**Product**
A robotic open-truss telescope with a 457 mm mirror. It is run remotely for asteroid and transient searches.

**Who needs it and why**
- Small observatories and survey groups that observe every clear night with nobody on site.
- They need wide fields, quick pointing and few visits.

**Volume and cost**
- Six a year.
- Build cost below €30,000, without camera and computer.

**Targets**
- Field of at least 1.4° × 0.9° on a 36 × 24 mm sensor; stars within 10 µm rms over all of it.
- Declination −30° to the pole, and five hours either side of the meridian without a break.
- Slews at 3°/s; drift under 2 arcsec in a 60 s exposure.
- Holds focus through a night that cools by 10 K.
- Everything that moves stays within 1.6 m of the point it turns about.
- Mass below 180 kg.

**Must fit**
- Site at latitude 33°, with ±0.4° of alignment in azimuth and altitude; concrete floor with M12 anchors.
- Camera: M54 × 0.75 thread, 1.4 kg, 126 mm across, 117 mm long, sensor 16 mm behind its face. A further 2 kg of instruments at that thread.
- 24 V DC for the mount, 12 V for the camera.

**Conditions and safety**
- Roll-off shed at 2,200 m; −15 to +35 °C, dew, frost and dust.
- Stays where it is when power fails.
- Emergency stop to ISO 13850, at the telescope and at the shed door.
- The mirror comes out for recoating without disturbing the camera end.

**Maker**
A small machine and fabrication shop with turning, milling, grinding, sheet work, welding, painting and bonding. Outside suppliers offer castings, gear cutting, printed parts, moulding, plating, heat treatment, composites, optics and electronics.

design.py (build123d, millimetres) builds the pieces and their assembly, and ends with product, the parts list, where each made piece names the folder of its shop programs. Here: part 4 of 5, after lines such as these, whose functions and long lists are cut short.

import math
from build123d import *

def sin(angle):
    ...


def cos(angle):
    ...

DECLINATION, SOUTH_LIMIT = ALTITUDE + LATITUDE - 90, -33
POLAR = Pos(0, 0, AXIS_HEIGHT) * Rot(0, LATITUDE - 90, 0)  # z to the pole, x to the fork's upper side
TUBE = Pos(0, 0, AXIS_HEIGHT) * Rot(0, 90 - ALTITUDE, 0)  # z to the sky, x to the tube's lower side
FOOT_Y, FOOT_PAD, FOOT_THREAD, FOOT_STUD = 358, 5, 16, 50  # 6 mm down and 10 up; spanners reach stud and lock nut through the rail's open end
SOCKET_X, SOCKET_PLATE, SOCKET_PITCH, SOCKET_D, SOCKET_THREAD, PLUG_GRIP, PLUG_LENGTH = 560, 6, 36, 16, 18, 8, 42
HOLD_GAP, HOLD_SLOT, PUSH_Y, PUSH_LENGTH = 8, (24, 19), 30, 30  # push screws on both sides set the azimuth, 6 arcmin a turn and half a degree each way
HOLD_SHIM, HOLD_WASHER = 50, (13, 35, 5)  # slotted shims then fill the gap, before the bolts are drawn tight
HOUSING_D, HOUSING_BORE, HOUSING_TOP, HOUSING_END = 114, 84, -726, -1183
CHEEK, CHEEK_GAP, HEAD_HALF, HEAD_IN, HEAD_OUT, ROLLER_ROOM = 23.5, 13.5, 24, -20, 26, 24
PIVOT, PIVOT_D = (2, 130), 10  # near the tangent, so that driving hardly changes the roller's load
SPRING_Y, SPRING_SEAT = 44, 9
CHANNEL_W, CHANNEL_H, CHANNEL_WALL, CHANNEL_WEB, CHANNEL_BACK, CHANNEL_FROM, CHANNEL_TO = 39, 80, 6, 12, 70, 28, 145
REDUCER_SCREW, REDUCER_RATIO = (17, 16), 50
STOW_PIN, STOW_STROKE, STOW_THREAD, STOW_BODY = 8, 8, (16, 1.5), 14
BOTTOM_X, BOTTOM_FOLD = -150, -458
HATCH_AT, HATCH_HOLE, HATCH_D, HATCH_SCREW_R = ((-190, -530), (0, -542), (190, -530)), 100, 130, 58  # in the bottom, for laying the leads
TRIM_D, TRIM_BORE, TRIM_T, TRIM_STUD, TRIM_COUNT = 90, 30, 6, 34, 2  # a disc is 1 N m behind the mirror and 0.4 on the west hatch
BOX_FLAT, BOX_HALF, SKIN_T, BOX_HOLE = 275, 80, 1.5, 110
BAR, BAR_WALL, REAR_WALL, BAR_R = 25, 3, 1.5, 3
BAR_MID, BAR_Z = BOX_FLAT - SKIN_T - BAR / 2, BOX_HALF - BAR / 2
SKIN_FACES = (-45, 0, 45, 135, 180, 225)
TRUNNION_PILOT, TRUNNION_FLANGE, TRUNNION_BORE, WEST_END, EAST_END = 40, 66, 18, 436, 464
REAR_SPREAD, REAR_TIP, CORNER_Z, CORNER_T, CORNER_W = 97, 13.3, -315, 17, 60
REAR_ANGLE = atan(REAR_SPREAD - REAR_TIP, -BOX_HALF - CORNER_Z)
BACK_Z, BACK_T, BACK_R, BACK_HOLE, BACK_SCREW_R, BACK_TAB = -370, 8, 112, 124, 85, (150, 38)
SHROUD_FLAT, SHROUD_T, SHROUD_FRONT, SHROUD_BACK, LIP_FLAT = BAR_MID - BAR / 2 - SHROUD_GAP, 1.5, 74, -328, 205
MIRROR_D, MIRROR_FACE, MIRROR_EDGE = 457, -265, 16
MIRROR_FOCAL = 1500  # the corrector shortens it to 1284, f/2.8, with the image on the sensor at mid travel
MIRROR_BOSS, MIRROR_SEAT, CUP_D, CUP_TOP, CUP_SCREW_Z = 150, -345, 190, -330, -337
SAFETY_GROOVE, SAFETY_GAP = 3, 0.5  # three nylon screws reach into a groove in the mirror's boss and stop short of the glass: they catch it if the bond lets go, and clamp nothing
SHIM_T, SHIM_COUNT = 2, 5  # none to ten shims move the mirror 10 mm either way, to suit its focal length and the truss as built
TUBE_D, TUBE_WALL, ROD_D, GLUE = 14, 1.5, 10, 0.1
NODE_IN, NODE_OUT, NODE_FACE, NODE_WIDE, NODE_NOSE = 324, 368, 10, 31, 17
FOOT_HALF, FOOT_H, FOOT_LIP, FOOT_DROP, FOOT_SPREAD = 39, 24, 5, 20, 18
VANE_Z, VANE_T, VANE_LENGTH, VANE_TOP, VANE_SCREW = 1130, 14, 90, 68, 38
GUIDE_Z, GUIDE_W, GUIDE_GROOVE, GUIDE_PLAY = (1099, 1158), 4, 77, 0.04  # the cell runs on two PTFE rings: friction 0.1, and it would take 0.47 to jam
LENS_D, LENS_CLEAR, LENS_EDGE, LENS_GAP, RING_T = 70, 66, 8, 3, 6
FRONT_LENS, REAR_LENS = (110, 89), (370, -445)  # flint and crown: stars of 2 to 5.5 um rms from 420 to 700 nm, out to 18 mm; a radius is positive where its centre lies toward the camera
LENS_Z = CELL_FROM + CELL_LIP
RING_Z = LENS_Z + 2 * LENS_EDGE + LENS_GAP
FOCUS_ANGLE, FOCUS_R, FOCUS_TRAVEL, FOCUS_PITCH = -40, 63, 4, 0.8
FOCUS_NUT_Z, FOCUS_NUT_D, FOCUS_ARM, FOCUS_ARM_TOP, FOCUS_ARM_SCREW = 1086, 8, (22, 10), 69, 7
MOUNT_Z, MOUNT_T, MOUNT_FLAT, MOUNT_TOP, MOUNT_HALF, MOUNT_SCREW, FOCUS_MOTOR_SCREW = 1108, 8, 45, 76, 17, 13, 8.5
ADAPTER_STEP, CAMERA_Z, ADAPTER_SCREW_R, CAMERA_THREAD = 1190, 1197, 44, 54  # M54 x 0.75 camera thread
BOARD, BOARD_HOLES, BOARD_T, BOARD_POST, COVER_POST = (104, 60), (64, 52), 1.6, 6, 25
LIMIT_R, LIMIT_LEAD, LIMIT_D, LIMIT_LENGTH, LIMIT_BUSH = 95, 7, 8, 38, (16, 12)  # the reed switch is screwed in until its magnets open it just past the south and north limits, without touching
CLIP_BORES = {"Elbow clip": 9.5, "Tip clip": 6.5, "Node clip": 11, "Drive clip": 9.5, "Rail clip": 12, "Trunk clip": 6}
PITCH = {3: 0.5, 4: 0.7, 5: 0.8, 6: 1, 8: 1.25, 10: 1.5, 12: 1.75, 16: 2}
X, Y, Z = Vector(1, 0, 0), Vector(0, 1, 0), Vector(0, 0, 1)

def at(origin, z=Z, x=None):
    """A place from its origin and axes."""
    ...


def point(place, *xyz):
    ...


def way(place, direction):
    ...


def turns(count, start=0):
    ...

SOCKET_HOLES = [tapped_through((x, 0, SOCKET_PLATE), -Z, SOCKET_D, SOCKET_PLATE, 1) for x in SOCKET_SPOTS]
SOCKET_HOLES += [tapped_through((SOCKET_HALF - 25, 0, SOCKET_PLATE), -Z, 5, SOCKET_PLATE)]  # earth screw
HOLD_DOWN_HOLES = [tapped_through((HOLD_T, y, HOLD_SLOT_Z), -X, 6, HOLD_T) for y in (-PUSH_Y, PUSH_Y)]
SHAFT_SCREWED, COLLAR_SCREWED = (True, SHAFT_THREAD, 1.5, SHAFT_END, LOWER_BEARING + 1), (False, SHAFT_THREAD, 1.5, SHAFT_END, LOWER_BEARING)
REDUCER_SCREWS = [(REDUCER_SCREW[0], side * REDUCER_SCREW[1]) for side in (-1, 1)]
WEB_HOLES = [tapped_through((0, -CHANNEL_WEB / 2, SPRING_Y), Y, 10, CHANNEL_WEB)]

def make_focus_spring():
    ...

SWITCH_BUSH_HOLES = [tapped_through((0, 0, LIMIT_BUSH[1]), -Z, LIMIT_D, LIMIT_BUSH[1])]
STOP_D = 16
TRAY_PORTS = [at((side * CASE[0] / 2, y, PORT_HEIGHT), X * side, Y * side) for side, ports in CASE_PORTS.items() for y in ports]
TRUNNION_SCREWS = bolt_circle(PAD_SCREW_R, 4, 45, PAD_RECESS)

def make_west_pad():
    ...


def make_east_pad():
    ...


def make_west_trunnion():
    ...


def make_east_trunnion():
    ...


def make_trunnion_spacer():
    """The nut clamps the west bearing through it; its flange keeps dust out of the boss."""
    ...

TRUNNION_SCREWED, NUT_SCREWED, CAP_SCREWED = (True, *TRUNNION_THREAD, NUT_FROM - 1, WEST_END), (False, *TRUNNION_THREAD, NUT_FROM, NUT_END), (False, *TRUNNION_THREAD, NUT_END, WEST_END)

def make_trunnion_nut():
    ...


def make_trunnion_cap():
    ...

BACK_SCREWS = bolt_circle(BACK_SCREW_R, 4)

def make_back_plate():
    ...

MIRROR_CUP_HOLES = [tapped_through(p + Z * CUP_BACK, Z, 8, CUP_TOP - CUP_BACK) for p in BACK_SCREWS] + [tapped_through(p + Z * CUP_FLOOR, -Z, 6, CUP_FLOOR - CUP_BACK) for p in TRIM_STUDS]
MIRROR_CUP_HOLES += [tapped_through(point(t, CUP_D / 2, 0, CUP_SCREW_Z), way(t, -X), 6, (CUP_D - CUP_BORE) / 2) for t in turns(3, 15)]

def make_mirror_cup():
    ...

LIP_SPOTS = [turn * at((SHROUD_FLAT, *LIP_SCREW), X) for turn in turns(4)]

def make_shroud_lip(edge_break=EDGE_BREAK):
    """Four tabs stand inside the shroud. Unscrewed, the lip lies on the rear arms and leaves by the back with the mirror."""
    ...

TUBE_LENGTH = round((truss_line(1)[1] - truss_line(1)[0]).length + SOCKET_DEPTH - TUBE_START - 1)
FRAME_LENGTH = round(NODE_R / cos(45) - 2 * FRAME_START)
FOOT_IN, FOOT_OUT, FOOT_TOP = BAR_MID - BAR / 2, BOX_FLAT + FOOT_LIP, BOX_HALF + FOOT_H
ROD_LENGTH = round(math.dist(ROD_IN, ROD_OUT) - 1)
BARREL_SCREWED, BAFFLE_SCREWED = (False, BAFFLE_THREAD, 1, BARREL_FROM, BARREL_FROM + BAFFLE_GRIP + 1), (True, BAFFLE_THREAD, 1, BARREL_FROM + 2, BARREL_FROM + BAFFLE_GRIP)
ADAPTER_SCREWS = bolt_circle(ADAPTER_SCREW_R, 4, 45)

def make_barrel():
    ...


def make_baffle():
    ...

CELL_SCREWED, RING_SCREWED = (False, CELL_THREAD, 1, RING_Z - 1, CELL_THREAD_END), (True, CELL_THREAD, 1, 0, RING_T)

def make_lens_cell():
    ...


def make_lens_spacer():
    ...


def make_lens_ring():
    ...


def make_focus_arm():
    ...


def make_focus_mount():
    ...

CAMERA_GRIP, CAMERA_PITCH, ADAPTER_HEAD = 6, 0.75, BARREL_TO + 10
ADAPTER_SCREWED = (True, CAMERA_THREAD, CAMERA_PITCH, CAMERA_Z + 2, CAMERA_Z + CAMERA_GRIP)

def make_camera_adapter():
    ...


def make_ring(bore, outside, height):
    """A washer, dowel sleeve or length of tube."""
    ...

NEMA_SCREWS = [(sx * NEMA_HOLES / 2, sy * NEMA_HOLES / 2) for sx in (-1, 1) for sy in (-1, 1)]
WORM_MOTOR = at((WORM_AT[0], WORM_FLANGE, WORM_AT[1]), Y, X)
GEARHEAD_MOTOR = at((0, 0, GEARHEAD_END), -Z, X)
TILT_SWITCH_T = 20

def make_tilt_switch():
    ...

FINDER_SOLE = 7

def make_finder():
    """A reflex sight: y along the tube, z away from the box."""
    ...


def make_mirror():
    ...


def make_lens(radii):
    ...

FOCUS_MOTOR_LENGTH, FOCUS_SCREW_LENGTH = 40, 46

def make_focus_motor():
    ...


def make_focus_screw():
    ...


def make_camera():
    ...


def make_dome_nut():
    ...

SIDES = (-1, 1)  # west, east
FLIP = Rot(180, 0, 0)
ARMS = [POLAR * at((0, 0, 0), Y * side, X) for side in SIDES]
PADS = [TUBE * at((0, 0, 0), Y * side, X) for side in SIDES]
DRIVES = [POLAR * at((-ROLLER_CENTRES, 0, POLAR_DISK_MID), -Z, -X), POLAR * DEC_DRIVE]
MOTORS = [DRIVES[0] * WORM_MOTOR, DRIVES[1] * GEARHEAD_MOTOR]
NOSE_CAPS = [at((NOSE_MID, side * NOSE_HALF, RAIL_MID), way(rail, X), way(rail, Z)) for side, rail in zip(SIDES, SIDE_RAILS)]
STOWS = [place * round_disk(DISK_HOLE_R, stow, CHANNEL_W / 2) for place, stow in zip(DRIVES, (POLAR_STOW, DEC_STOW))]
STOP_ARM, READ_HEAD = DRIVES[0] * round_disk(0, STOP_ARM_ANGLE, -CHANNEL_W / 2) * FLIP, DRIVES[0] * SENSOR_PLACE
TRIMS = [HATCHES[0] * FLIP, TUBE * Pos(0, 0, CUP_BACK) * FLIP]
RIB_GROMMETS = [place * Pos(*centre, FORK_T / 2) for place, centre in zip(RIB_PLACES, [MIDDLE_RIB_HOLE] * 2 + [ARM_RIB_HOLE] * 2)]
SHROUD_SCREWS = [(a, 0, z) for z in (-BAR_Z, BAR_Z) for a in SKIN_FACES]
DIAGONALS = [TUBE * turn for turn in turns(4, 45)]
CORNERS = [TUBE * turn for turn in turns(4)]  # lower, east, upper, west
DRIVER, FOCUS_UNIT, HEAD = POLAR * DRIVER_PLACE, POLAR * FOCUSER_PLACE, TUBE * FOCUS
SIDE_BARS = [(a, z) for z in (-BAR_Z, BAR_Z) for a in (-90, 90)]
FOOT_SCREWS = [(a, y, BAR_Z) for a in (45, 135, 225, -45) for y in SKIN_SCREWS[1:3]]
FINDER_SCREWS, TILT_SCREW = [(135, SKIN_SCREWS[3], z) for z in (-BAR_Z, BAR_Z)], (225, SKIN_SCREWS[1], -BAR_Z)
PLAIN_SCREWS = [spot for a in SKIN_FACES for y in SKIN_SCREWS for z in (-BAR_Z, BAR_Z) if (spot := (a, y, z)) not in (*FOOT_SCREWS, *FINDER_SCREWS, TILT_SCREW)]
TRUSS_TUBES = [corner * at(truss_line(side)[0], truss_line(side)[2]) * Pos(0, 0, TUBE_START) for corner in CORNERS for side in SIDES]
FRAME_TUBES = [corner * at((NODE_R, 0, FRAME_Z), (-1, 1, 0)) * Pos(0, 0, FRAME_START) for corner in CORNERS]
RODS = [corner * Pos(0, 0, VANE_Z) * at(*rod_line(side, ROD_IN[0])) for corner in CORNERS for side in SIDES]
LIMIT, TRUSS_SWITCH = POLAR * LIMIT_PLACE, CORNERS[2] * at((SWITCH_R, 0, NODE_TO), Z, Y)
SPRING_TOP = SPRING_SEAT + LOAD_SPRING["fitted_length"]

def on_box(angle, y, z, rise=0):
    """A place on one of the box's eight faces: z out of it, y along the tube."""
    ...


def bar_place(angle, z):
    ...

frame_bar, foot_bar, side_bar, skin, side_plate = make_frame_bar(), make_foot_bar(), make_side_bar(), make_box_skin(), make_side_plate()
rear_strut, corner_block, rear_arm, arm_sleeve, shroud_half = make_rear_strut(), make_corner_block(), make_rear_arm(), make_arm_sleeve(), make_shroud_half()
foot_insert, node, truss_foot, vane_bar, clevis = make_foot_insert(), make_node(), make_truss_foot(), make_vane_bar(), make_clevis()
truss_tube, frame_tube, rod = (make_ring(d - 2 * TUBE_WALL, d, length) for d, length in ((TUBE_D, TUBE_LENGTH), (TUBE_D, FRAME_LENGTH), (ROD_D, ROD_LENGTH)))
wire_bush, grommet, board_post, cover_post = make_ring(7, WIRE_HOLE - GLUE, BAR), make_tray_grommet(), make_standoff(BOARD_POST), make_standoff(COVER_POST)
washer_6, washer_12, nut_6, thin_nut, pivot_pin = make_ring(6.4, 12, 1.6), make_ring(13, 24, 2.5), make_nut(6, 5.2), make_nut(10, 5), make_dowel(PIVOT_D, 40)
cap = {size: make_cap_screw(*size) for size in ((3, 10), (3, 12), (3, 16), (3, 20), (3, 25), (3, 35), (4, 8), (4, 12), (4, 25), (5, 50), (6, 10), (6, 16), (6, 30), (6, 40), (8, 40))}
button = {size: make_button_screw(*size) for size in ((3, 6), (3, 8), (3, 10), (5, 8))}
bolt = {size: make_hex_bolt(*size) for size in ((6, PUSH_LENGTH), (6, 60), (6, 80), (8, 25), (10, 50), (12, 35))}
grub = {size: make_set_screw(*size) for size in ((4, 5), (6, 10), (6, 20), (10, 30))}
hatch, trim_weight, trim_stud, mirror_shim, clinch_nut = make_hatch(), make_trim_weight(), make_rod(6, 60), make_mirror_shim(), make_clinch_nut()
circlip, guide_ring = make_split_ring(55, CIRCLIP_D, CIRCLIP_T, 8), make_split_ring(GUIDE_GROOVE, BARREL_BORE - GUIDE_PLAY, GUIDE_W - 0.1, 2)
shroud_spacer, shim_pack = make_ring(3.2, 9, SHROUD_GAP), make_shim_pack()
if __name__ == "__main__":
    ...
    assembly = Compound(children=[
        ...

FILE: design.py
        *[place * Pos(BAR_MID, -FOOT_SPREAD, BOX_HALF - BAR) * wire_bush for place in DIAGONALS[::2]],  # Wire bush
        *[bar_place(*spot) * side_bar for spot in SIDE_BARS],  # Side bar
        *[on_box(90 * side, 0, 0, -SKIN_T) * side_plate for side in SIDES],  # Side plate
        PADS[0] * make_west_pad(),  # West pad-1
        PADS[1] * make_east_pad(),  # East pad-1
        PADS[0] * make_west_trunnion(),  # West trunnion-1
        PADS[1] * make_east_trunnion(),  # East trunnion-1
        *[place * at(p - Z * 6, -Z) * cap[6, 16] for place in PADS for p in TRUNNION_SCREWS],  # Trunnion screw
        PADS[0] * make_trunnion_spacer(),  # Trunnion spacer-1
        PADS[0] * make_trunnion_nut(),  # Trunnion nut-1
        PADS[0] * make_trunnion_cap(),  # Trunnion cap-1
        *[TUBE * turn * skin for turn in turns(2)],  # Box skin
        *[on_box(*spot) * button[3, 6] for spot in PLAIN_SCREWS],  # Skin screw
        *[place * at((BAR_MID, side * REAR_TIP, CORNER_Z), (0, side * sin(REAR_ANGLE), cos(REAR_ANGLE)), X * side) * rear_strut for place in DIAGONALS for side in SIDES],  # Rear strut
        *[place * Pos(BAR_MID, 0, CORNER_Z - CORNER_T) * corner_block for place in DIAGONALS],  # Corner block
        *[place * at((0, 0, BACK_Z + BAR / 2), X, Z) * rear_arm for place in DIAGONALS],  # Rear arm
        *[place * Pos(BAR_MID, 0, BACK_Z) * arm_sleeve for place in DIAGONALS],  # Arm sleeve
        TUBE * Pos(0, 0, BACK_Z - BACK_T) * make_back_plate(),  # Back plate-1
        *[place * at((BAR_MID, 0, BACK_Z), -Z) * bolt[10, 50] for place in DIAGONALS],  # Collimation bolt
        *[place * Pos(BAR_MID, 0, z) * thin_nut for z in (BACK_Z + BAR, CORNER_Z - CORNER_T - 5) for place in DIAGONALS],  # Collimation nut
        *[TUBE * turn * shroud_half for turn in turns(2)],  # Shroud half
        *[on_box(*spot, SHROUD_FLAT - BOX_FLAT) * shroud_spacer for spot in SHROUD_SCREWS],  # Shroud spacer
        TUBE * make_shroud_lip(),  # Shroud lip-1
        *[TUBE * spot * Pos(0, 0, -2 * SHROUD_T) * FLIP * clinch_nut for spot in LIP_SPOTS],  # Tab nut
        *[TUBE * spot * button[3, 6] for spot in LIP_SPOTS],  # Tab screw
        *[on_box(*spot, SHROUD_FLAT - SHROUD_T - BOX_FLAT) * FLIP * button[3, 8] for spot in SHROUD_SCREWS],  # Shroud screw
        *[TUBE * Pos(0, 0, BACK_Z + k * SHIM_T) * mirror_shim for k in range(SHIM_COUNT)],  # Mirror shim
        TUBE * make_mirror_cup(),  # Mirror cup-1
        TUBE * make_mirror(),  # Primary mirror-1
        *[TUBE * turn * at((MIRROR_BOSS / 2 - SAFETY_GROOVE + SAFETY_GAP + 20, 0, CUP_SCREW_Z), X) * grub[6, 20] for turn in turns(3, 15)],  # Safety screw
        *[TUBE * at(p + Z * (BACK_Z - BACK_T), -Z) * cap[8, 40] for p in BACK_SCREWS],  # Cup screw
        on_box(*FINDER_SCREWS[0][:2], 0) * make_finder(),  # Finder-1
        *[on_box(*spot, FINDER_SOLE) * cap[3, 12] for spot in FINDER_SCREWS],  # Finder screw
        on_box(*TILT_SCREW) * make_tilt_switch(),  # Tilt switch-1
        on_box(*TILT_SCREW, TILT_SWITCH_T) * cap[3, 25],  # Tilt switch screw-1

        *[place * truss_foot for place in DIAGONALS],  # Truss foot
        *[place * Pos(BAR_MID, 0, FOOT_TOP) * cap[6, 40] for place in DIAGONALS],  # Foot screw
        *[on_box(*spot, FOOT_LIP) * button[3, 10] for spot in FOOT_SCREWS],  # Lip screw
        *[place * truss_tube for place in TRUSS_TUBES],  # Truss tube

        *[place * frame_tube for place in FRAME_TUBES],  # Frame tube
        *[place * node for place in CORNERS],  # Node
        *[place * at((NODE_OUT, 0, VANE_Z), X) * washer_6 for place in CORNERS],  # Tension washer
        *[place * at((NODE_OUT + 1.6, 0, VANE_Z), X) * bolt[6, 80] for place in CORNERS],  # Tension screw
        *[place * at((NODE_IN, 0, VANE_Z), -X) * nut_6 for place in CORNERS],  # Tension nut
        *[place * Pos(0, 0, VANE_Z) * clevis for place in CORNERS],  # Clevis
        *[place * rod for place in RODS],  # Spider rod
        *[place * Pos(0, 0, VANE_Z) * vane_bar for place in CORNERS],  # Vane bar
        *[place * at((VANE_TOP, 0, VANE_Z + side * VANE_SCREW), X) * cap[4, 25] for place in CORNERS for side in SIDES],  # Vane screw
        TUBE * make_barrel(),  # Barrel-1
        TUBE * make_baffle(),  # Baffle-1
        HEAD * make_lens_cell(),  # Lens cell-1
        *[HEAD * Pos(0, 0, z) * guide_ring for z in GUIDE_Z],  # Guide ring
        HEAD * Pos(0, 0, LENS_Z) * make_lens(FRONT_LENS),  # Front lens-1
        HEAD * Pos(0, 0, LENS_Z + LENS_EDGE) * make_lens_spacer(),  # Lens spacer-1
        HEAD * Pos(0, 0, RING_Z - LENS_EDGE) * make_lens(REAR_LENS),  # Rear lens-1
        HEAD * Pos(0, 0, RING_Z) * make_lens_ring(),  # Lens ring-1
        HEAD * Pos(0, 0, FOCUS_NUT_Z) * make_focus_arm(),  # Focus arm-1
        HEAD * Pos(FOCUS_R, 0, FOCUS_NUT_Z - FOCUS_ARM[1] / 2) * make_ring(5, FOCUS_NUT_D - GLUE, FOCUS_ARM[1]),  # Focus nut-1
        *[HEAD * at((FOCUS_ARM_TOP, side * FOCUS_ARM_SCREW, FOCUS_NUT_Z), X) * cap[3, 35] for side in SIDES],  # Arm screw
        HEAD * Pos(0, 0, MOUNT_Z) * make_focus_mount(),  # Focus mount-1
        *[HEAD * at((MOUNT_TOP, side * MOUNT_SCREW, MOUNT_Z + MOUNT_T / 2), X) * cap[3, 35] for side in SIDES],  # Mount screw
        HEAD * Pos(FOCUS_R, 0, MOUNT_Z + MOUNT_T) * make_focus_motor(),  # Focus motor-1
        HEAD * Pos(FOCUS_R, 0, MOUNT_Z + MOUNT_T) * make_focus_screw(),  # Focus lead screw-1
        HEAD * at((FOCUS_R, 0, MOUNT_Z + MOUNT_T - FOCUS_SCREW_LENGTH + 6), -Z) * make_dome_nut(),  # Focus knob-1
        *[HEAD * at((FOCUS_R, side * FOCUS_MOTOR_SCREW, MOUNT_Z), -Z) * cap[3, 12] for side in SIDES],  # Focus motor screw
        HEAD * Pos(FOCUS_R, 0, FOCUS_NUT_Z + FOCUS_ARM[1] / 2) * make_focus_spring(),  # Focus spring-1
        TUBE * make_camera_adapter(),  # Camera adapter-1
        *[TUBE * Pos(p + Z * ADAPTER_HEAD) * cap[3, 16] for p in ADAPTER_SCREWS],  # Adapter screw
        TUBE * Pos(0, 0, CAMERA_Z) * make_camera(),  # Camera-1
    ])

    # ============================================================ product
    GREY, BLACK, SLATE, BRIGHT, CARBON = "#b4b5ae paint", "#1c1d21 anodised", "#4a5266 anodised", "aluminium", "#33353a plastic"
    STEEL, ALLOY, HARD_ALLOY, SHEET_ALLOY = "mild steel S235", "aluminium 6061-T6", "aluminium 7075-T6", "aluminium 5052-H32"

    def copies(piece, *numbers):
        """copies("Node", 3) is the first three; copies("Node", 2, 4) is the second to the fourth."""
        first, last = (1, *numbers) if len(numbers) == 1 else numbers
        return [f"{piece}-{k}" for k in range(first, last + 1)]

    def ones(*pieces, number=1):
        return [f"{piece}-{number}" for piece in pieces]

    def counted(counts):
        return [copy for piece, count in counts.items() for copy in copies(piece, count)]

    def thread(male, d, pitch, start, end):
        return {"male": male, "d": d, "pitch": pitch, "from": Vector(start), "to": Vector(end)}

    def coaxial(male, d, pitch, start, end):
        return {"threads": [thread(male, d, pitch, Z * start, Z * end)]}

    def tapped_in(holes):
        return {"threads": [thread(False, h["tap"], h["pitch"], h["at"], h["at"] + h["along"] * h["tap_depth"]) for h in holes if "tap" in h]}

    def made(piece, material, finish, **more):
        return {piece: {"folder": piece.lower().replace(" ", "_").replace("-", "_"), "material": material, "finish": finish, **more}}

    def bought(name, parts, finish, material="steel", **more):
        """parts: the grams of each piece that the unit is drawn as."""
        return {piece: {"bought": name, "finish": finish, "material": material, "grams": grams, **more} for piece, grams in parts.items()}

    def reducer_threads(motor):
        on_motor = [thread(False, 4, 0.7, point(motor, x, y, 0), point(motor, x, y, 10)) for x, y in NEMA_SCREWS]
        return on_motor + [thread(False, 5, 0.8, (x, y, CHEEK), (x, y, CHEEK + 12)) for x, y in REDUCER_SCREWS]

    def standoff_threads(height):
        return [thread(True, 3, 0.5, (0, 0, 0), (0, 0, -5)), thread(False, 3, 0.5, Z * height, Z * max(1, height - 8))]

    PAINTED = ("Cross rail", "Side rail", "Nose rail", "Nose cap", "Nose lug", "Foot bush", "Hold-down sole", "West strut", "East strut", "Post", "Polar housing", "Drive stool",
               "Drive pad", "Polar bracket foot", "Declination bracket foot", "Bracket cheek", "Stop arm", "Fork bottom", "Fork back", "Fork inner", "Fork top", "Hatch", "Trim hatch", "Middle rib", "Arm rib",
               "Fork seat", "Balance weight", "West boss", "East boss", "Frame bar", "Foot bar", "Foot insert", "Side bar", "Side plate", "West pad", "East pad", "Box skin", "Rear strut", "Corner block")
    STANDARD = {"Foot nut": "ISO4035 M16", "Hold-down bolt": "ISO4017 M12x35", "Azimuth screw": f"ISO4017 M6x{PUSH_LENGTH}", "Azimuth nut": "ISO4032 M6", "Earth screw": "ISO7380 M5x8", "Strut screw": "ISO7380 M5x8",
                "Station screw": "ISO4762 M3x10", "Hub washer": "ISO7089 M12", "Hub bolt": "ISO4017 M12x35", "Stop pin": "ISO2338 10x24", "Polar magnet": "MAGNET 10x3", "Stop arm screw": "ISO4762 M6x10",
                "Bracket washer": "ISO7089 M8", "Bracket bolt": "ISO4017 M8x25", "Hatch screw": "ISO7380 M3x6", "Trim bolt": "ISO4017 M6x60", "Trim stud": "ROD M6x60", "Trim nut": "ISO4032 M6",
                "Collar screw": "ISO4026 M6x10", "Disk screw": "ISO4762 M6x30", "Roller bearing outer": "BEARING 6001", "Roller bearing inner": "BEARING 6001",
                "Load screw": "ISO4026 M10x30", "Load nut": "ISO4035 M10", "Reducer screw": "ISO4762 M5x50", "Motor screw": "ISO4762 M4x12", "Sensor screw": "ISO4762 M3x20",
                "Encoder set screw": "ISO4026 M4x5", "Encoder screw": "ISO4762 M4x8", "Switch screw": "ISO4762 M3x16", "Cover screw": "ISO7380 M3x6", "Controller screw": "ISO4762 M3x10",
                "Trunnion screw": "ISO4762 M6x16", "Skin screw": "ISO7380 M3x6", "Collimation bolt": "ISO4017 M10x50", "Collimation nut": "ISO4035 M10", "Shroud screw": "ISO7380 M3x8",
                "Tab nut": "CLINCH M3", "Tab screw": "ISO7380 M3x6", "Cup screw": "ISO4762 M8x40", "Finder screw": "ISO4762 M3x12", "Tilt switch screw": "ISO4762 M3x25", "Foot screw": "ISO4762 M6x40",
                "Lip screw": "ISO7380 M3x10", "Tension washer": "ISO7089 M6", "Tension screw": "ISO4017 M6x80", "Tension nut": "ISO4032 M6", "Vane screw": "ISO4762 M4x25",
                "Arm screw": "ISO4762 M3x35", "Mount screw": "ISO4762 M3x35", "Focus knob": "DIN1587 M5", "Focus motor screw": "ISO4762 M3x12", "Adapter screw": "ISO4762 M3x16",
                "Earth washer": "ISO7089 M5", "Limit nut": "ISO4035 M8", "Limit magnet": "MAGNET 10x3", "Clip screw": "ISO7380 M3x6"}
    STEPPER, FOCUS_MOTOR = "NEMA 23 stepper motor 1.2 N m, 1.5 A, 400 steps", "geared stepper motor 25 mm, 12 V 0.3 A, with lead screw M5 and bronze nut"
    WORM, GEARHEAD = f"worm gearbox {REDUCER_RATIO}:1, backlash 3 arcmin, NEMA 23, hollow output", f"planetary gearbox {REDUCER_RATIO}:1, NEMA 23, hollow output"
    ENCODER = "optical encoder 5 V, hollow shaft 30 mm, 200000 counts and index, on a spring stator coupling"
    STOW, STOP_STATION = "indexing plunger M16 x 1.5, pin 8 mm, with rest position", "emergency stop station IP66, latching mushroom 40 mm, normally closed, 24 V 3 A"
    pieces = {piece: {"bought": name} for piece, name in STANDARD.items()}
    for entry in (
        *[made(piece, STEEL, GREY) for piece in PAINTED],
        *[made(piece, STEEL, GREY, **tapped_in(holes)) for piece, holes in (("Hold-down", HOLD_DOWN_HOLES), ("Socket plate", SOCKET_HOLES), ("Bracket web", WEB_HOLES), ("Switch bush", SWITCH_BUSH_HOLES))],
        made("Polar shaft", "steel C45", "steel", **coaxial(*SHAFT_SCREWED)),
        made("Polar hub", "steel C45", "blackened steel"),
        made("Polar collar", "steel C45", "blackened steel", **coaxial(*COLLAR_SCREWED)),
        made("Code ring", ALLOY, "#3c4048 anodised"),
        made("Trim weight", STEEL, "blackened steel"),
        made("Polar cone", ALLOY, BRIGHT),
        made("Polar disk", HARD_ALLOY, BRIGHT),
        made("Declination disk", HARD_ALLOY, "#2b2e36 anodised"),
        made("Carrier", ALLOY, BRIGHT),
        made("Roller", "stainless steel 420", "stainless steel"),
        made("Load spring", "spring steel", "blackened steel"),
        made("Spring cap", "steel C45", "zinc steel"),
        made("Driver tray", SHEET_ALLOY, "#4a4d54 paint"),
        made("Driver cover", SHEET_ALLOY, "#e2b41c paint"),
        made("Driver board", "FR4", "green plastic"),
        made("West trunnion", "stainless steel 303", "stainless steel", **coaxial(*TRUNNION_SCREWED)),
        made("East trunnion", "stainless steel 303", "stainless steel"),
        made("Trunnion spacer", "steel C45", "blackened steel"),
        made("Trunnion nut", "steel C45", "blackened steel", **coaxial(*NUT_SCREWED)),
        made("Trunnion cap", ALLOY, BRIGHT, **coaxial(*CAP_SCREWED)),
        made("Shroud half", SHEET_ALLOY, "#26272b paint"),
        made("Shroud lip", SHEET_ALLOY, "#26272b paint"),
        *[made(piece, ALLOY, GREY) for piece in ("Rear arm", "Arm sleeve")],
        made("Back plate", SHEET_ALLOY, GREY),
        made("Mirror shim", SHEET_ALLOY, BLACK),
        made("Mirror cup", ALLOY, BLACK, **tapped_in(MIRROR_CUP_HOLES)),
        *[made(piece, ALLOY, SLATE) for piece in ("Truss foot", "Node")],
        *[made(piece, ALLOY, BLACK) for piece in ("Clevis", "Vane bar", "Lens spacer")],
        made("Barrel", ALLOY, "#3a3d44 anodised", **coaxial(*BARREL_SCREWED)),
        made("Baffle", ALLOY, "#3a3d44 anodised", inside=BLACK, **coaxial(*BAFFLE_SCREWED)),
        made("Lens cell", ALLOY, BLACK, **coaxial(*CELL_SCREWED)),
        made("Lens ring", ALLOY, BLACK, **coaxial(*RING_SCREWED)),
        made("Camera adapter", ALLOY, BLACK, **coaxial(*ADAPTER_SCREWED)),
        made("Focus arm", ALLOY, BRIGHT),
        made("Focus mount", ALLOY, BRIGHT),
        made("Focus spring", "stainless steel 304", "stainless steel"),
        bought(f"levelling foot M16 x {FOOT_STUD}, with a 10 mm hexagon on the stud's end", {"Levelling foot": 145}, "zinc steel", **coaxial(True, FOOT_THREAD, PITCH[FOOT_THREAD], FOOT_PAD, FOOT_PAD + FOOT_STUD)),
        bought("hardened clamping washer DIN 6340, 13 x 35 x 5", {"Hold-down washer": 33}, "blackened steel"),
        bought(f"set of slotted machine shims {HOLD_SHIM} x {HOLD_SHIM}, 0.05 to 3 thick", {"Hold-down shim": 125}, "stainless steel"),
        bought("keyed bulkhead coupler M16 x 1, IP67, 8 poles, 5 A", {"Socket": 22}, "nickel", "brass", **coaxial(True, SOCKET_D, 1, 0, -SOCKET_THREAD)),
        bought("keyed cable plug M16 x 1, IP67, 8 poles, 5 A, with cable clamp", {"Base plug": 20}, "black plastic", "PA6", **coaxial(False, SOCKET_D, 1, 0, PLUG_GRIP)),
        bought(STOP_STATION, {"Stop station": 120}, "#e2b41c plastic", "PC"),
        bought(STOP_STATION, {"Station button": 25}, "red plastic", "PA6"),
        bought("nylon cable hook", {"Cable hook": 4}, "white plastic", "PA6"),
        bought("nylon cable bush for a 35 mm bore", {"Shaft bush": 5}, "black plastic", "PA6"),
        bought("cable grommet 60 mm", {"Rib grommet": 5}, "black rubber", "rubber EPDM"),
        bought("laminated shim washer 8.5 x 22 x 3, peels in layers of 0.05", {"Bracket shim": 7}, "stainless steel"),
        bought(STOW, {"Stow body": 26}, "blackened steel", **coaxial(True, *STOW_THREAD, 0, -CHANNEL_WALL)),
        bought(STOW, {"Stow pin": 18}, "black plastic"),
        bought("rubber buffer ring 9.5 x 18 x 7, 90 Shore A", {"Stop buffer": 1.5}, "black rubber", "rubber NBR"),
        bought("ball bearing 6011-2RS, 55 x 90 x 18", {"Polar bearing outer": 260, "Polar bearing inner": 130}, "steel"),
        bought("self-aligning ball bearing 2206-2RS, 30 x 62 x 20", {"Tip bearing outer": 175, "Tip bearing inner": 85}, "steel"),
        bought("retaining ring DIN 472, 62 x 2", {"Tip circlip": 11}, "blackened steel"),
        bought("split PTFE guide ring 80 x 77 x 4", {"Guide ring": 3}, "white plastic", "PTFE", flexible=True),
        bought("nylon spacer 3.2 x 9 x 2.5", {"Shroud spacer": 0.2}, "black plastic", "PA6"),
        bought("radial shaft seal 70 x 90 x 10", {"Shaft seal": 35}, "black rubber", "rubber NBR"),
        bought(WORM, {"Worm reducer case": 380}, BRIGHT, "aluminium", threads=reducer_threads(WORM_MOTOR)),
        bought(WORM, {"Worm reducer input": 130, "Worm reducer output": 100}, "steel"),
        bought(GEARHEAD, {"Gearhead case": 700}, BRIGHT, "aluminium", threads=reducer_threads(GEARHEAD_MOTOR)),
        bought(GEARHEAD, {"Gearhead input": 70, "Gearhead output": 200}, "steel"),
        bought(STEPPER, {"Stepper stator": 560}, "#e2b41c paint"),
        bought(STEPPER, {"Stepper front": 80, "Stepper rear": 130}, BRIGHT, "aluminium"),
        bought(STEPPER, {"Stepper rotor": 290}, "steel"),
        bought("dowel pin ISO 8735, 10 m6 x 40", {"Pivot pin": 22}, "steel"),
        bought("nylon set screw M6 x 20", {"Safety screw": 0.6}, "white plastic", "PA6", **coaxial(True, 6, 1, 0, -20)),  # backed off half a turn from the glass, and locked with the bond's silicone
        bought("reed switch M8 x 38, normally closed, 24 V 0.25 A", {"Limit switch": 8}, "stainless steel", **coaxial(True, LIMIT_D, PITCH[LIMIT_D], 0, LIMIT_LENGTH)),
        bought("Hall switch M8 x 38, flush mounting, 3 mT of either pole, 5 V, NPN normally closed", {"Hall switch": 8}, "stainless steel", **coaxial(True, LIMIT_D, PITCH[LIMIT_D], 0, LIMIT_LENGTH)),
        *[bought(f"rubber-lined steel P-clip {bore} mm", {piece: 3}, "black rubber") for piece, bore in CLIP_BORES.items()],
        bought("optical read head 5 V, 1 um a count, with reference output and a limit switch input with 5 V supply", {"Read head": 18}, "black plastic", "aluminium"),
        bought("self-adhesive steel scale tape, 20 um pitch, with distance-coded reference marks", {"Scale tape": 6}, "stainless steel", flexible=True),
        bought(ENCODER, {"Encoder body": 170}, "#3d463e paint", "aluminium"),
        bought(ENCODER, {"Encoder tether": 5}, "stainless steel", flexible=True),
        bought(ENCODER, {"Encoder hub": 90}, BRIGHT, "aluminium", threads=[thread(False, 4, 0.7, (20, 0, EAST_END - 6), (15, 0, EAST_END - 6))]),
        bought("plunger limit switch, normally closed, 24 V 1 A", {"Guard switch": 6}, "#b8b030 plastic", "PA6"),
        bought("tilt switch, normally closed, 24 V 1 A", {"Tilt switch": 110}, "#6c717c paint", "aluminium"),
        bought("nylon cable bush 10 x 7 x 25", {"Wire bush": 1}, "black plastic", "PA6"),
        bought("cable grommet 20 mm", {"Deck grommet": 2}, "black rubber", "rubber EPDM"),
        bought("split slide-in cable grommet 9 mm", {"Tray grommet": 0.7}, "black rubber", "rubber EPDM"),
        bought("hexagon spacer M3 x 6, male and female", {"Board post": 1.3}, "brass", "brass", threads=standoff_threads(BOARD_POST)),
        bought("hexagon spacer M3 x 25, male and female", {"Cover post": 4.9}, "brass", "brass", threads=standoff_threads(COVER_POST)),
        bought("latching stop button 16 mm, normally closed, 30 V 5 A", {"Stop button": 14}, "red plastic", "PA6", **coaxial(True, STOP_D, 1, 0, -8)),
        bought("panel nut M16 x 1", {"Stop button nut": 3}, "nickel", "brass", **coaxial(False, STOP_D, 1, 0, 3)),
        bought("stepper focus controller 24 V 0.5 A, serial, with screw-locked plugs", {"Focus controller": 180}, "#2c3552 plastic", "ABS"),
        bought("reflex finder", {"Finder": 310}, "#4a5a70 plastic", "ABS"),
        bought(f"hyperbolic primary mirror {MIRROR_D} mm, focal length {MIRROR_FOCAL} within 0.5%, conic -1.47, conical back, aluminised", {"Primary mirror": 12900}, "#697064 plastic", "glass", inside="chrome"),  # the back is ground glass
        bought("coated corrector lens 70 mm, negative meniscus, flint N-SF5", {"Front lens": 82}, "clear", "glass"),
        bought("coated corrector lens 70 mm, biconvex, crown N-BK7", {"Rear lens": 86}, "clear", "glass"),
        bought(f"carbon-epoxy tube {TUBE_D} x {TUBE_WALL}, cut to {TUBE_LENGTH}", {"Truss tube": 100}, CARBON, "carbon fibre"),
        bought(f"carbon-epoxy tube {TUBE_D} x {TUBE_WALL}, cut to {FRAME_LENGTH}", {"Frame tube": 44}, "#4c525e plastic", "carbon fibre"),
        bought(f"carbon-epoxy tube {ROD_D} x {TUBE_WALL}, cut to {ROD_LENGTH}", {"Spider rod": 14}, CARBON, "carbon fibre"),
        bought(FOCUS_MOTOR, {"Focus motor": 75}, "nickel", threads=[thread(False, 3, 0.5, (0, y, 0), (0, y, 6)) for y in (-FOCUS_MOTOR_SCREW, FOCUS_MOTOR_SCREW)]),
        bought(FOCUS_MOTOR, {"Focus lead screw": 25}, "stainless steel", **coaxial(True, 5, FOCUS_PITCH, -FOCUS_SCREW_LENGTH, -2)),
        bought(FOCUS_MOTOR, {"Focus nut": 3}, "brass", "phosphor bronze", **coaxial(False, 5, FOCUS_PITCH, 0, FOCUS_ARM[1])),
        bought("cooled CCD camera with shutter, 12 V 5 A, USB, M54 x 0.75", {"Camera": 1400}, "#332c40 paint", "aluminium", **coaxial(False, CAMERA_THREAD, CAMERA_PITCH, 0, CAMERA_GRIP + 2)),
    ):
        pieces.update(entry)

    AXES = ("polar", "declination")
    REDUCERS = ("Worm reducer", "Gearhead")
    bodies = {
        "base": ["Cross rail-1"],
        "fork": ones("Fork bottom", "Fork back", "Fork inner", "Fork top", "Fork seat", "Balance weight", "West boss", "East boss", "Polar shaft", "Polar hub", "Code ring", "Scale tape", "Polar cone", "Polar collar",
                     "Collar screw", "Polar disk", "Encoder body", "Encoder tether", "Switch bush", "Limit switch", "Limit nut", "Elbow clip", "Tip clip", "Deck grommet", "Trim hatch", "Declination bracket foot",
                     "Driver tray", "Driver board", "Driver cover", "Stop button", "Stop button nut", "Focus controller")
        + ones("Drive pad", "Bracket cheek", "Bracket web", "Stow body", "Pivot pin", "Spring cap", "Load screw", "Load nut", "Load spring", number=2)
        + [copy for piece in ("Bracket shim", "Bracket washer", "Bracket bolt") for copy in copies(piece, 4, 6)]
        + counted({"Middle rib": 2, "Arm rib": 2, "Rib grommet": 4, "Hatch": 2, "Hatch screw": 12, "Trim bolt": 2, "Trim weight": TRIM_COUNT, "Trim nut": 2, "Polar bearing inner": 2, "Shaft bush": 2, "Hub washer": 6,
                   "Hub bolt": 6, "Disk screw": 6, "Stop pin": 2, "Stop buffer": 2, "Polar magnet": 2, "Tip bearing outer": 2, "Tip circlip": 2, "Encoder screw": 3, "Board post": 4, "Cover post": 4, "Cover screw": 4,
                   "Tray grommet": len(TRAY_PORTS), "Controller screw": 2, "Clip screw": 2}),
        "tube": ones("West pad", "East pad", "West trunnion", "East trunnion", "Trunnion spacer", "Trunnion nut", "Trunnion cap", "Declination disk", "Encoder hub", "Encoder set screw", "Back plate", "Shroud lip",
                     "Mirror cup", "Primary mirror", "Finder", "Tilt switch", "Tilt switch screw", "Guard switch", "Limit magnet", "Node clip", "Barrel", "Baffle", "Focus mount", "Focus motor", "Focus spring",
                     "Camera adapter", "Camera")
        + ["Clip screw-3", "Limit magnet-2"] + copies("Disk screw", 7, 12) + copies("Trim weight", TRIM_COUNT + 1, 2 * TRIM_COUNT) + [copy for piece in ("Stop pin", "Stop buffer", "Trim nut") for copy in copies(piece, 3, 4)]
        + counted({"Tip bearing inner": 2, "Frame bar": 8, "Foot bar": 4, "Foot insert": 4, "Wire bush": 2, "Side bar": 4, "Side plate": 2, "Trunnion screw": 8, "Box skin": 2, "Skin screw": len(PLAIN_SCREWS),
                   "Rear strut": 8, "Corner block": 4, "Rear arm": 4, "Arm sleeve": 4, "Collimation bolt": 4, "Collimation nut": 8, "Shroud half": 2, "Shroud spacer": 12, "Shroud screw": 12, "Tab nut": 4,
                   "Tab screw": 4, "Mirror shim": SHIM_COUNT, "Trim stud": 2, "Safety screw": 3, "Cup screw": 4, "Finder screw": 2, "Truss foot": 4, "Foot screw": 4, "Lip screw": 8, "Truss tube": 8, "Frame tube": 4,
                   "Node": 4, "Switch screw": 2, "Tension washer": 4, "Tension screw": 4, "Tension nut": 4, "Clevis": 4, "Spider rod": 8, "Vane bar": 4, "Vane screw": 8, "Mount screw": 2, "Focus motor screw": 2,
                   "Adapter screw": 4}),
        "corrector": ones("Lens cell", "Front lens", "Lens spacer", "Rear lens", "Lens ring", "Focus arm", "Focus nut") + counted({"Arm screw": 2, "Guide ring": 2}),
        "focus rotor": ones("Focus lead screw", "Focus knob"),
    }
    joints = [
        {"name": "polar", "type": "hinge", "on": "base", "moves": "fork", "at": point(POLAR, 0, 0, HOUSING_TOP), "axis": way(POLAR, Z), "range": [-90, 90]},
        {"name": "declination", "type": "hinge", "on": "fork", "moves": "tube", "at": POLAR.position, "axis": -Y, "range": [SOUTH_LIMIT - DECLINATION, 90 - DECLINATION]},
        {"name": "focus", "type": "slide", "on": "tube", "moves": "corrector", "at": point(TUBE, 0, 0, LENS_Z), "axis": way(TUBE, Z), "range": [-FOCUS_TRAVEL, FOCUS_TRAVEL]},
        {"name": "focus rotor", "type": "hinge", "on": "tube", "moves": "focus rotor", "at": point(HEAD, FOCUS_R, 0, MOUNT_Z), "axis": way(TUBE, Z)},
    ]
    couples = [{"follows": "focus rotor", "drive": "focus", "ratio": -360 / FOCUS_PITCH, "between": ["Focus lead screw-1", "Focus nut-1"], "unit": True}]
    springs = [{"copy": "Focus spring-1", "from": ["tube", point(HEAD, FOCUS_R, 0, MOUNT_Z)], "to": ["corrector", point(HEAD, FOCUS_R, 0, FOCUS_NUT_Z + FOCUS_ARM[1] / 2)]}]
    followers = []
    for n, (axis, host, wheel, reducer, place, motor) in enumerate(zip(AXES, ("base", "fork"), ("Polar disk-1", "Declination disk-1"), REDUCERS, DRIVES, MOTORS), 1):
        bodies[f"{axis} carrier"] = (ones("Carrier", "Stepper stator", "Stepper front", "Stepper rear", number=n) + [f"{reducer} case-1"] + copies("Roller bearing outer", 2 * n - 1, 2 * n)
                                     + copies("Reducer screw", 2 * n - 1, 2 * n) + copies("Motor screw", 4 * n - 3, 4 * n))
        bodies[f"{axis} roller"] = [f"Roller-{n}", f"{reducer} output-1"] + copies("Roller bearing inner", 2 * n - 1, 2 * n)
        bodies[f"{axis} rotor"] = [f"Stepper rotor-{n}", f"{reducer} input-1"]
        bodies[f"{axis} stow pin"] = [f"Stow pin-{n}"]
        joints += [{"name": f"{axis} stow", "type": "slide", "on": host, "moves": f"{axis} stow pin", "at": STOWS[n - 1].position, "axis": way(place, -Z), "range": [0, STOW_STROKE],
                    "holds_by": [f"Stow body-{n}", f"Stow pin-{n}"]},
                   {"name": f"{axis} carrier", "type": "hinge", "on": host, "moves": f"{axis} carrier", "at": point(place, *PIVOT, 0), "axis": way(place, Z), "range": [0, 0.5]},
                   {"name": f"{axis} roller", "type": "hinge", "on": f"{axis} carrier", "moves": f"{axis} roller", "at": place.position, "axis": way(place, Z)},
                   {"name": f"{axis} rotor", "type": "hinge", "on": f"{axis} carrier", "moves": f"{axis} rotor", "at": motor.position, "axis": way(motor, Z)}]
        couples += [{"follows": f"{axis} roller", "drive": axis, "between": [f"Roller-{n}", wheel], "friction": True},
                    {"follows": f"{axis} rotor", "drive": f"{axis} roller", "ratio": (REDUCER_RATIO, -REDUCER_RATIO)[n - 1], "between": [f"{reducer} input-1", f"{reducer} output-1"], "unit": True}]
        followers.append({"joint": f"{axis} carrier", "between": [f"Roller-{n}", wheel], "toward": -1})
        springs.append({"copy": f"Load spring-{n}", "from": [host, point(place, SPRING_TOP, SPRING_Y, 0)], "to": [f"{axis} carrier", point(place, SPRING_SEAT, SPRING_Y, 0)]})

    def joined(how, piece, *others):
        return [[piece, other, how] for other in others]

    REAR_RING = ["Frame bar-2", "Frame bar-3", "Side bar-2", "Frame bar-4", "Frame bar-5", "Frame bar-6", "Side bar-1", "Frame bar-1"]
    FRONT_RING = ["Frame bar-7", "Foot bar-1", "Side bar-4", "Foot bar-2", "Frame bar-8", "Foot bar-3", "Side bar-3", "Foot bar-4"]
    NODES = copies("Node", 4)
    RIBS = copies("Middle rib", 2) + copies("Arm rib", 2)
    joins = [
        # Base and fork are MIG welded; box, rear spider and shroud TIG welded; carbon tubes are bonded with epoxy, the mirror with silicone.
        *joined("weld", "Cross rail-1", "Side rail-1", "Side rail-2", "Foot bush-1", "Foot bush-2"),
        *joined("weld", "Nose rail-1", "Side rail-1", "Side rail-2", "Nose cap-1", "Nose cap-2", "Nose lug-1", "Post-1"), ["Nose lug-1", "Foot bush-3", "weld"],
        *joined("weld", "Side rail-1", "West strut-1", "Socket plate-1"), *joined("weld", "Side rail-2", "East strut-1", "Socket plate-1"),
        *joined("weld", "Polar housing-1", "West strut-1", "East strut-1", "Post-1"), *joined("weld", "Drive stool-1", "East strut-1", "Drive pad-1"),
        *joined("weld", "Fork bottom-1", "Fork back-1", "Fork inner-1", *RIBS), *joined("weld", "Fork top-1", "Fork back-1", "Fork inner-1"),
        *joined("weld", "Fork seat-1", "Fork bottom-1", *copies("Middle rib", 2)),
        *joined("weld", "Fork back-1", "Fork seat-1", "West boss-1", "East boss-1", *RIBS), *joined("weld", "Fork inner-1", "West boss-1", "East boss-1", "Balance weight-1", "Drive pad-2", "Switch bush-1", *RIBS),
        *[[a, b, "weld"] for ring in (REAR_RING, FRONT_RING) for a, b in zip(ring, ring[1:] + ring[:1])],
        *joined("weld", "Side plate-1", "Side bar-1", "Side bar-3", "West pad-1"), *joined("weld", "Side plate-2", "Side bar-2", "Side bar-4", "East pad-1"),
        *joined("weld", "West pad-1", "Side bar-1", "Side bar-3"), *joined("weld", "East pad-1", "Side bar-2", "Side bar-4"),
        *joined("weld", "Back plate-1", *copies("Rear arm", 4)), ["Shroud half-1", "Shroud half-2", "weld"], *joined("press", "Shroud lip-1", *copies("Tab nut", 4)),
        *joined("press", "Polar housing-1", *copies("Polar bearing outer", 2), *copies("Shaft seal", 2)), ["Polar shaft-1", "Polar hub-1", "press"],  # the hub is shrunk on warm
        *joined("press", "Polar shaft-1", *copies("Polar bearing inner", 2)),  # push fits, so that the collar can draw the bearings up
        ["Mirror cup-1", "Primary mirror-1", "glue"], ["Focus arm-1", "Focus nut-1", "glue"], ["Fork top-1", "Deck grommet-1", "snap"], *joined("glue", "Side plate-1", *copies("Limit magnet", 2)),
        ["Code ring-1", "Scale tape-1", "glue"], *joined("glue", "Polar disk-1", *copies("Polar magnet", 2)), *joined("press", "Polar shaft-1", *copies("Shaft bush", 2)),
        *joined("press", "Polar disk-1", *copies("Stop pin", 2)), *joined("press", "Declination disk-1", *copies("Stop pin", 3, 4)), *[[f"Stop pin-{n}", f"Stop buffer-{n}", "press"] for n in range(1, 5)],
        *[[rib, f"Rib grommet-{n}", "snap"] for n, rib in enumerate(RIBS, 1)], *joined("snap", "Lens cell-1", *copies("Guide ring", 2)),
        ["Foot bar-1", "Wire bush-1", "glue"], ["Foot bar-3", "Wire bush-2", "glue"],
    ]
    BRACKET_FEET = ones("Polar bracket foot", "Declination bracket foot")
    for n, (side, reducer, foot) in enumerate(zip(("West", "East"), REDUCERS, BRACKET_FEET), 1):
        joins += [[f"Hold-down-{n}", f"Hold-down sole-{n}", "weld"],
                  [f"Stepper rotor-{n}", f"{reducer} input-1", "press"],  # a push fit that drives by the shaft's flat
                  [f"Roller-{n}", f"{reducer} output-1", "glue"]]  # retaining compound takes the play out of the flat
        joins += joined("weld", f"Bracket web-{n}", foot, f"Bracket cheek-{n}") + joined("press", f"Pivot pin-{n}", foot, f"Bracket cheek-{n}")
        joins += [[f"{side} boss-1", f"Tip bearing outer-{n}", "press"], [f"{side} boss-1", f"Tip circlip-{n}", "snap"],
                  [f"{side} trunnion-1", f"Tip bearing inner-{n}", "press"]]  # push fits: the west nut clamps its ring, the east trunnion floats
        joins += joined("press", f"Carrier-{n}", *copies("Roller bearing outer", 2 * n - 1, 2 * n)) + joined("press", f"Roller-{n}", *copies("Roller bearing inner", 2 * n - 1, 2 * n))
    for k in range(4):
        pair = (2 * k + 1, 2 * k + 2)
        joins += joined("weld", REAR_RING[2 * k + 1], *copies("Rear strut", *pair)) + joined("weld", f"Corner block-{k + 1}", *copies("Rear strut", *pair))
        joins += joined("weld", f"Rear arm-{k + 1}", f"Arm sleeve-{k + 1}") + joined("weld", f"Foot bar-{k + 1}", f"Foot insert-{k + 1}")
        joins += joined("glue", f"Truss foot-{k + 1}", *copies("Truss tube", *pair)) + joined("glue", f"Frame tube-{k + 1}", NODES[k], NODES[(k + 1) % 4])
        joins += [[f"Truss tube-{pair[0]}", NODES[k], "glue"], [f"Truss tube-{pair[1]}", NODES[(k + 1) % 4], "glue"]]
        joins += joined("glue", f"Vane bar-{k + 1}", *copies("Spider rod", *pair)) + joined("glue", f"Clevis-{k + 1}", *copies("Spider rod", *pair))

    # ------------------------------------------------------------ order of assembly
    def put(what, place, direction, travel):
        return {"put": [what] if isinstance(what, str) else what, "from": way(place, direction), "travel": travel}

    def put_round(what, place, *moves):
        """moves: from its place outward."""
        return {"put": [what] if isinstance(what, str) else what, "path": [way(place, move) for move in moves]}

    def group(name, first, *steps):
        return {"group": name, "steps": [{"put": [first] if isinstance(first, str) else first}, *steps]}

    def bearing(kind, n):
        return [f"{kind} bearing outer-{n}", f"{kind} bearing inner-{n}"]

    def drive_steps(n):
        """Builds a roller drive on the bench and pins it into its bracket."""
        place, motor, reducer = DRIVES[n - 1], MOTORS[n - 1], REDUCERS[n - 1]
        spindle = group(f"roller {n}", f"Roller-{n}", put(bearing("Roller", 2 * n - 1), place, -Z, 15), put(bearing("Roller", 2 * n), place, Z, 45))
        bench = group(f"{AXES[n - 1]} drive", f"Carrier-{n}", spindle, put(f"@roller {n}", place, Z, 55),
                      put(ones(*[f"{reducer} {part}" for part in ("case", "input", "output")]), place, Z, 35), put(copies("Reducer screw", 2 * n - 1, 2 * n), place, -Z, 60),
                      put(ones("Stepper stator", "Stepper front", "Stepper rear", "Stepper rotor", number=n), motor, -Z, 30), put(copies("Motor screw", 4 * n - 3, 4 * n), motor, -Z, 90),
                      put(f"Load spring-{n}", place, X, 20), put(f"Spring cap-{n}", place, X, 15))
        return [bench, put(f"@{AXES[n - 1]} drive", place, -Y, 320), put(f"Pivot pin-{n}", place, -Z, 50), put(f"Load screw-{n}", place, X, 35), put(f"Load nut-{n}", place, X, 20)]

    def bracket_steps(n, *more):
        """Welds and fits out a bracket, and bolts it to its pad on three shims."""
        place, three = DRIVES[n - 1], (3 * n - 2, 3 * n)
        return [group(f"bracket {n}", BRACKET_FEET[n - 1], put(f"Bracket web-{n}", place, -Z, 20), put(f"Bracket cheek-{n}", place, -Z, 20), put(ones("Stow body", "Stow pin", number=n), place, Z, 15), *more),
                put(copies("Bracket shim", *three), place, -Z, 15), put(f"@bracket {n}", place, -Z, 50), put(copies("Bracket washer", *three), place, -Z, 40), put(copies("Bracket bolt", *three), place, -Z, 60)]

    def grommet_step(n):
        """A rib's grommet goes in through the nearest hatch."""
        here, hatch_at = point(POLAR.inverse(), RIB_GROMMETS[n - 1].position), HATCH_AT[(1, 1, 0, 2)[n - 1]]
        off_rib = Y * -math.copysign(40, here.Y) if n <= 2 else Z * -50
        return put_round(f"Rib grommet-{n}", POLAR, off_rib, Vector(here.X, *hatch_at) - here - off_rib, X * (2 * BOTTOM_X))

    def trim_steps(n):
        discs = copies("Trim weight", (n - 1) * TRIM_COUNT + 1, n * TRIM_COUNT)
        return [*[put(disc, TRIMS[n - 1], Z, 70) for disc in discs], put(copies("Trim nut", 2 * n - 1, 2 * n), TRIMS[n - 1], Z, 60)]

    def face_screws(piece, spots, angle):
        return [f"{piece}-{k}" for k, spot in enumerate(spots, 1) if spot[0] == angle]

    def truss_steps(k):
        first, second = TRUSS_TUBES[2 * k: 2 * k + 2]
        return [put(f"Truss tube-{2 * k + 1}", first, -Z, 30), put(f"Truss foot-{k + 1}", first, -Z, 50), put(f"Truss tube-{2 * k + 2}", second, -Z, 1120)]

    def vane_steps(k):
        first, second = RODS[2 * k: 2 * k + 2]
        return group(f"vane {k + 1}", f"Vane bar-{k + 1}", put(f"Spider rod-{2 * k + 1}", first, Z, 30), put(f"Clevis-{k + 1}", first, Z, 25), put(f"Spider rod-{2 * k + 2}", second, -Z, 240))

    WORLD = Location()
    BAR_ANGLES = {bar: 45 * k for ring in (REAR_RING, FRONT_RING) for k, bar in enumerate(ring)}
    order = [
        group("base", "Cross rail-1", put(copies("Foot bush", 2), WORLD, -Z, 30), put(copies("Side rail", 2), WORLD, X, 30), put("Nose rail-1", WORLD, X, 30), put("Nose lug-1", WORLD, -X, 30), put("Foot bush-3", WORLD, -Z, 30),
              *[put(f"Nose cap-{n}", place, Z, 20) for n, place in enumerate(NOSE_CAPS, 1)], put("Socket plate-1", WORLD, Z, 80), put(ones("West strut", "East strut", "Post"), WORLD, Z, 60),
              put("Polar housing-1", POLAR, X, 80), put("Drive stool-1", POLAR, Z, 30), put("Drive pad-1", POLAR, Z, 30), put(copies("Levelling foot", 3), WORLD, -Z, 70),
              *[put_round(f"Foot nut-{n}", WORLD, Z * 32, way_out * 70) for n, way_out in enumerate((-Y, Y, -X), 1)]),
        {"put": ["@base"]},
        *[step for n, place in enumerate(NOSE_CAPS, 1) for step in (
            group(f"hold-down {n}", f"Hold-down sole-{n}", put(f"Hold-down-{n}", WORLD, Z, 20), put(copies("Azimuth nut", 2 * n - 1, 2 * n), place, Z, 20), put(copies("Azimuth screw", 2 * n - 1, 2 * n), place, Z, 40)),
            put(f"@hold-down {n}", place, Z, 40), put(f"Hold-down shim-{n}", WORLD, Z, 100), put(f"Hold-down washer-{n}", place, Z, 120), put(f"Hold-down bolt-{n}", place, Z, 140))],
        put(copies("Socket", 4) + ["Earth washer-1"], WORLD, -X, 25), put("Earth screw-1", WORLD, -X, 25), put(copies("Base plug", 4), WORLD, X, 20),
        put(ones("Stop station", "Station button"), WORLD, Z, 20), put(copies("Station screw", 2), WORLD, Z, 60), put(ones("Drive clip", "Rail clip"), WORLD, Z, 15), put(copies("Clip screw", 4, 5), WORLD, Z, 15),
        put("Trunk clip-1", WORLD, Y, 15), put("Clip screw-6", WORLD, Y, 15), put("Cable hook-1", POLAR, -Z, 15), put(copies("Strut screw", 2), POLAR, -Z, 15),
        *bracket_steps(1, put("Hall switch-1", DRIVES[0], Z, 15), put("Limit nut-2", DRIVES[0], Z, 45)),
        put(bearing("Polar", 1), POLAR, Z, 45), put("Shaft seal-1", POLAR, Z, 20),
        group("fork", "Fork back-1", put("Fork seat-1", POLAR, Z, 30), put("Fork bottom-1", POLAR, -X, 30), put(RIBS, POLAR, X, 300), put("Fork inner-1", POLAR, X, 300), put("Balance weight-1", POLAR, X, 120),
              put("Drive pad-2", POLAR, Y, 20), put(ones("West boss", "East boss"), POLAR, Z, 60), put("Fork top-1", POLAR, X, 100), *bracket_steps(2), put("Switch bush-1", LIMIT, Z, 20),
              *[put(what, place, Z, 90) for n, place in enumerate(ARMS, 1) for what in (bearing("Tip", n), f"Tip circlip-{n}")], *[grommet_step(n) for n in range(1, 5)],
              group("shaft", "Polar shaft-1", put("Polar hub-1", POLAR, -Z, 620), put("Shaft bush-1", POLAR, Z, 20), put("Shaft bush-2", POLAR, -Z, 20)), put("@shaft", POLAR, -Z, 30),
              group("code ring", "Code ring-1", {"put": ["Scale tape-1"], "in_place": "wound"}), put("@code ring", POLAR, -Z, 620), put(copies("Hub washer", 6), POLAR, -Z, 30), put(copies("Hub bolt", 6), POLAR, -Z, 50),
              group("polar disk", "Polar disk-1", put(copies("Stop pin", 2) + copies("Polar magnet", 2), POLAR, Z, 30), put(copies("Stop buffer", 2), POLAR, Z, 15)),
              put("@polar disk", POLAR, -Z, 600), put(copies("Disk screw", 6), POLAR, -Z, 45), put("Polar cone-1", POLAR, -Z, 560)),
        put("Read head-1", POLAR, Z, 30), put(copies("Sensor screw", 2), POLAR, Z, 30),
        put("@fork", POLAR, Z, 620), put(bearing("Polar", 2), POLAR, -Z, 80), put("Shaft seal-2", POLAR, -Z, 60), put("Polar collar-1", POLAR, -Z, 60), put("Collar screw-1", POLAR, -X, 25),

        *drive_steps(1), put("Stop arm-1", STOP_ARM, X, 130), put(copies("Stop arm screw", 2), STOP_ARM, Z, 20), *drive_steps(2), put("Limit switch-1", LIMIT, Z, 30), put("Limit nut-1", LIMIT, Z, 35),
        group("box", REAR_RING[0], *[put(bar, TUBE * Rot(0, 0, BAR_ANGLES[bar]), X, 40) for bar in REAR_RING[1:]],
              *[put(f"Side plate-{n}", place, Z, 20) for n, place in enumerate(PADS, 1)], put("West pad-1", PADS[0], Z, 30), put("East pad-1", PADS[1], Z, 30),
              *[put(bar, TUBE, Z, 40) for bar in FRONT_RING[2:] + FRONT_RING[:2]], put(copies("Foot insert", 4), TUBE, Z, 30),
              *[step for k, place in enumerate(DIAGONALS) for step in (put(f"Rear strut-{2 * k + 1}", place, X, 40), put(f"Rear strut-{2 * k + 2}", place, X, 40), put(f"Corner block-{k + 1}", place, -Z, 20))],
              put("Box skin-1", TUBE, X, 200), put("Box skin-2", TUBE, -X, 200), *[put(face_screws("Skin screw", PLAIN_SCREWS, a), on_box(a, 0, 0), Z, 15) for a in SKIN_FACES],
              put(copies("Limit magnet", 2), PADS[0], Z, 15), put(copies("Wire bush", 2), TUBE, Z, 30), put("Declination disk-1", PADS[1], Z, 20), put(copies("Disk screw", 7, 12), PADS[1], Z, 45),
              put(copies("Stop pin", 3, 4), PADS[1], Z, 30), put(copies("Stop buffer", 3, 4), PADS[1], Z, 15)),
        put("@box", POLAR, Z, 700),  # the stow pins hold both axes from here on, until the tube is balanced
        put("West trunnion-1", PADS[0], -Z, 220), put(copies("Trunnion screw", 4), PADS[0], -Z, 40), put("East trunnion-1", PADS[1], -Z, 240), put(copies("Trunnion screw", 5, 8), PADS[1], -Z, 40),
        put("Trunnion spacer-1", PADS[0], Z, 100), put("Trunnion nut-1", PADS[0], Z, 45), put("Trunnion cap-1", PADS[0], Z, 25),
        put(ones("Encoder tether", "Encoder body", "Encoder hub"), PADS[1], Z, 75), put(copies("Encoder screw", 3), PADS[1], Z, 70), put("Encoder set screw-1", TUBE, X, 15),
        group("shroud", "Shroud half-1", put("Shroud half-2", TUBE, -X, 30)), put("@shroud", TUBE, Z, 450), put(copies("Shroud spacer", 6), TUBE, -Z, 25), put(copies("Shroud spacer", 7, 12), TUBE, Z, 25),
        *[put(face_screws("Shroud screw", SHROUD_SCREWS, a), on_box(a, 0, 0), -Z, 15) for a in SKIN_FACES],
        put("Finder-1", on_box(*FINDER_SCREWS[0]), Z, 20), put(copies("Finder screw", 2), on_box(*FINDER_SCREWS[0]), Z, 125),
        put("Tilt switch-1", on_box(*TILT_SCREW), Z, 20), put("Tilt switch screw-1", on_box(*TILT_SCREW), Z, 40),
        group("truss", NODES[0], put("Frame tube-1", FRAME_TUBES[0], Z, 25), put(NODES[1], FRAME_TUBES[0], Z, 25), put(["Frame tube-2", "Frame tube-4"], FRAME_TUBES[1], Z, 25),
              group("frame side", NODES[2], put("Frame tube-3", FRAME_TUBES[2], Z, 25), put(NODES[3], FRAME_TUBES[2], Z, 25)), put("@frame side", FRAME_TUBES[1], Z, 25),
              *[step for k in range(4) for step in truss_steps(k)]),
        put("@truss", TUBE, Z, 40), put(copies("Foot screw", 4), TUBE, Z, 65), *[put(copies("Lip screw", 2 * k + 1, 2 * k + 2), place, X, 20) for k, place in enumerate(DIAGONALS)],
        group("corrector", "Lens cell-1", *[put(copy, TUBE, Z, 70) for copy in ones("Front lens", "Lens spacer", "Rear lens", "Lens ring")], {"put": copies("Guide ring", 2), "in_place": "opened"}),
        group("focuser", "Focus mount-1", put(ones("Focus motor", "Focus lead screw"), TUBE, Z, 55), put(copies("Focus motor screw", 2), TUBE, -Z, 60), put("Focus spring-1", TUBE, -Z, 50),
              group("arm", "Focus arm-1", put("Focus nut-1", TUBE, Z, 15)), put("@arm", TUBE, -Z, 30), put("Focus knob-1", TUBE, -Z, 15)),
        *[vane_steps(k) for k in range(4)],
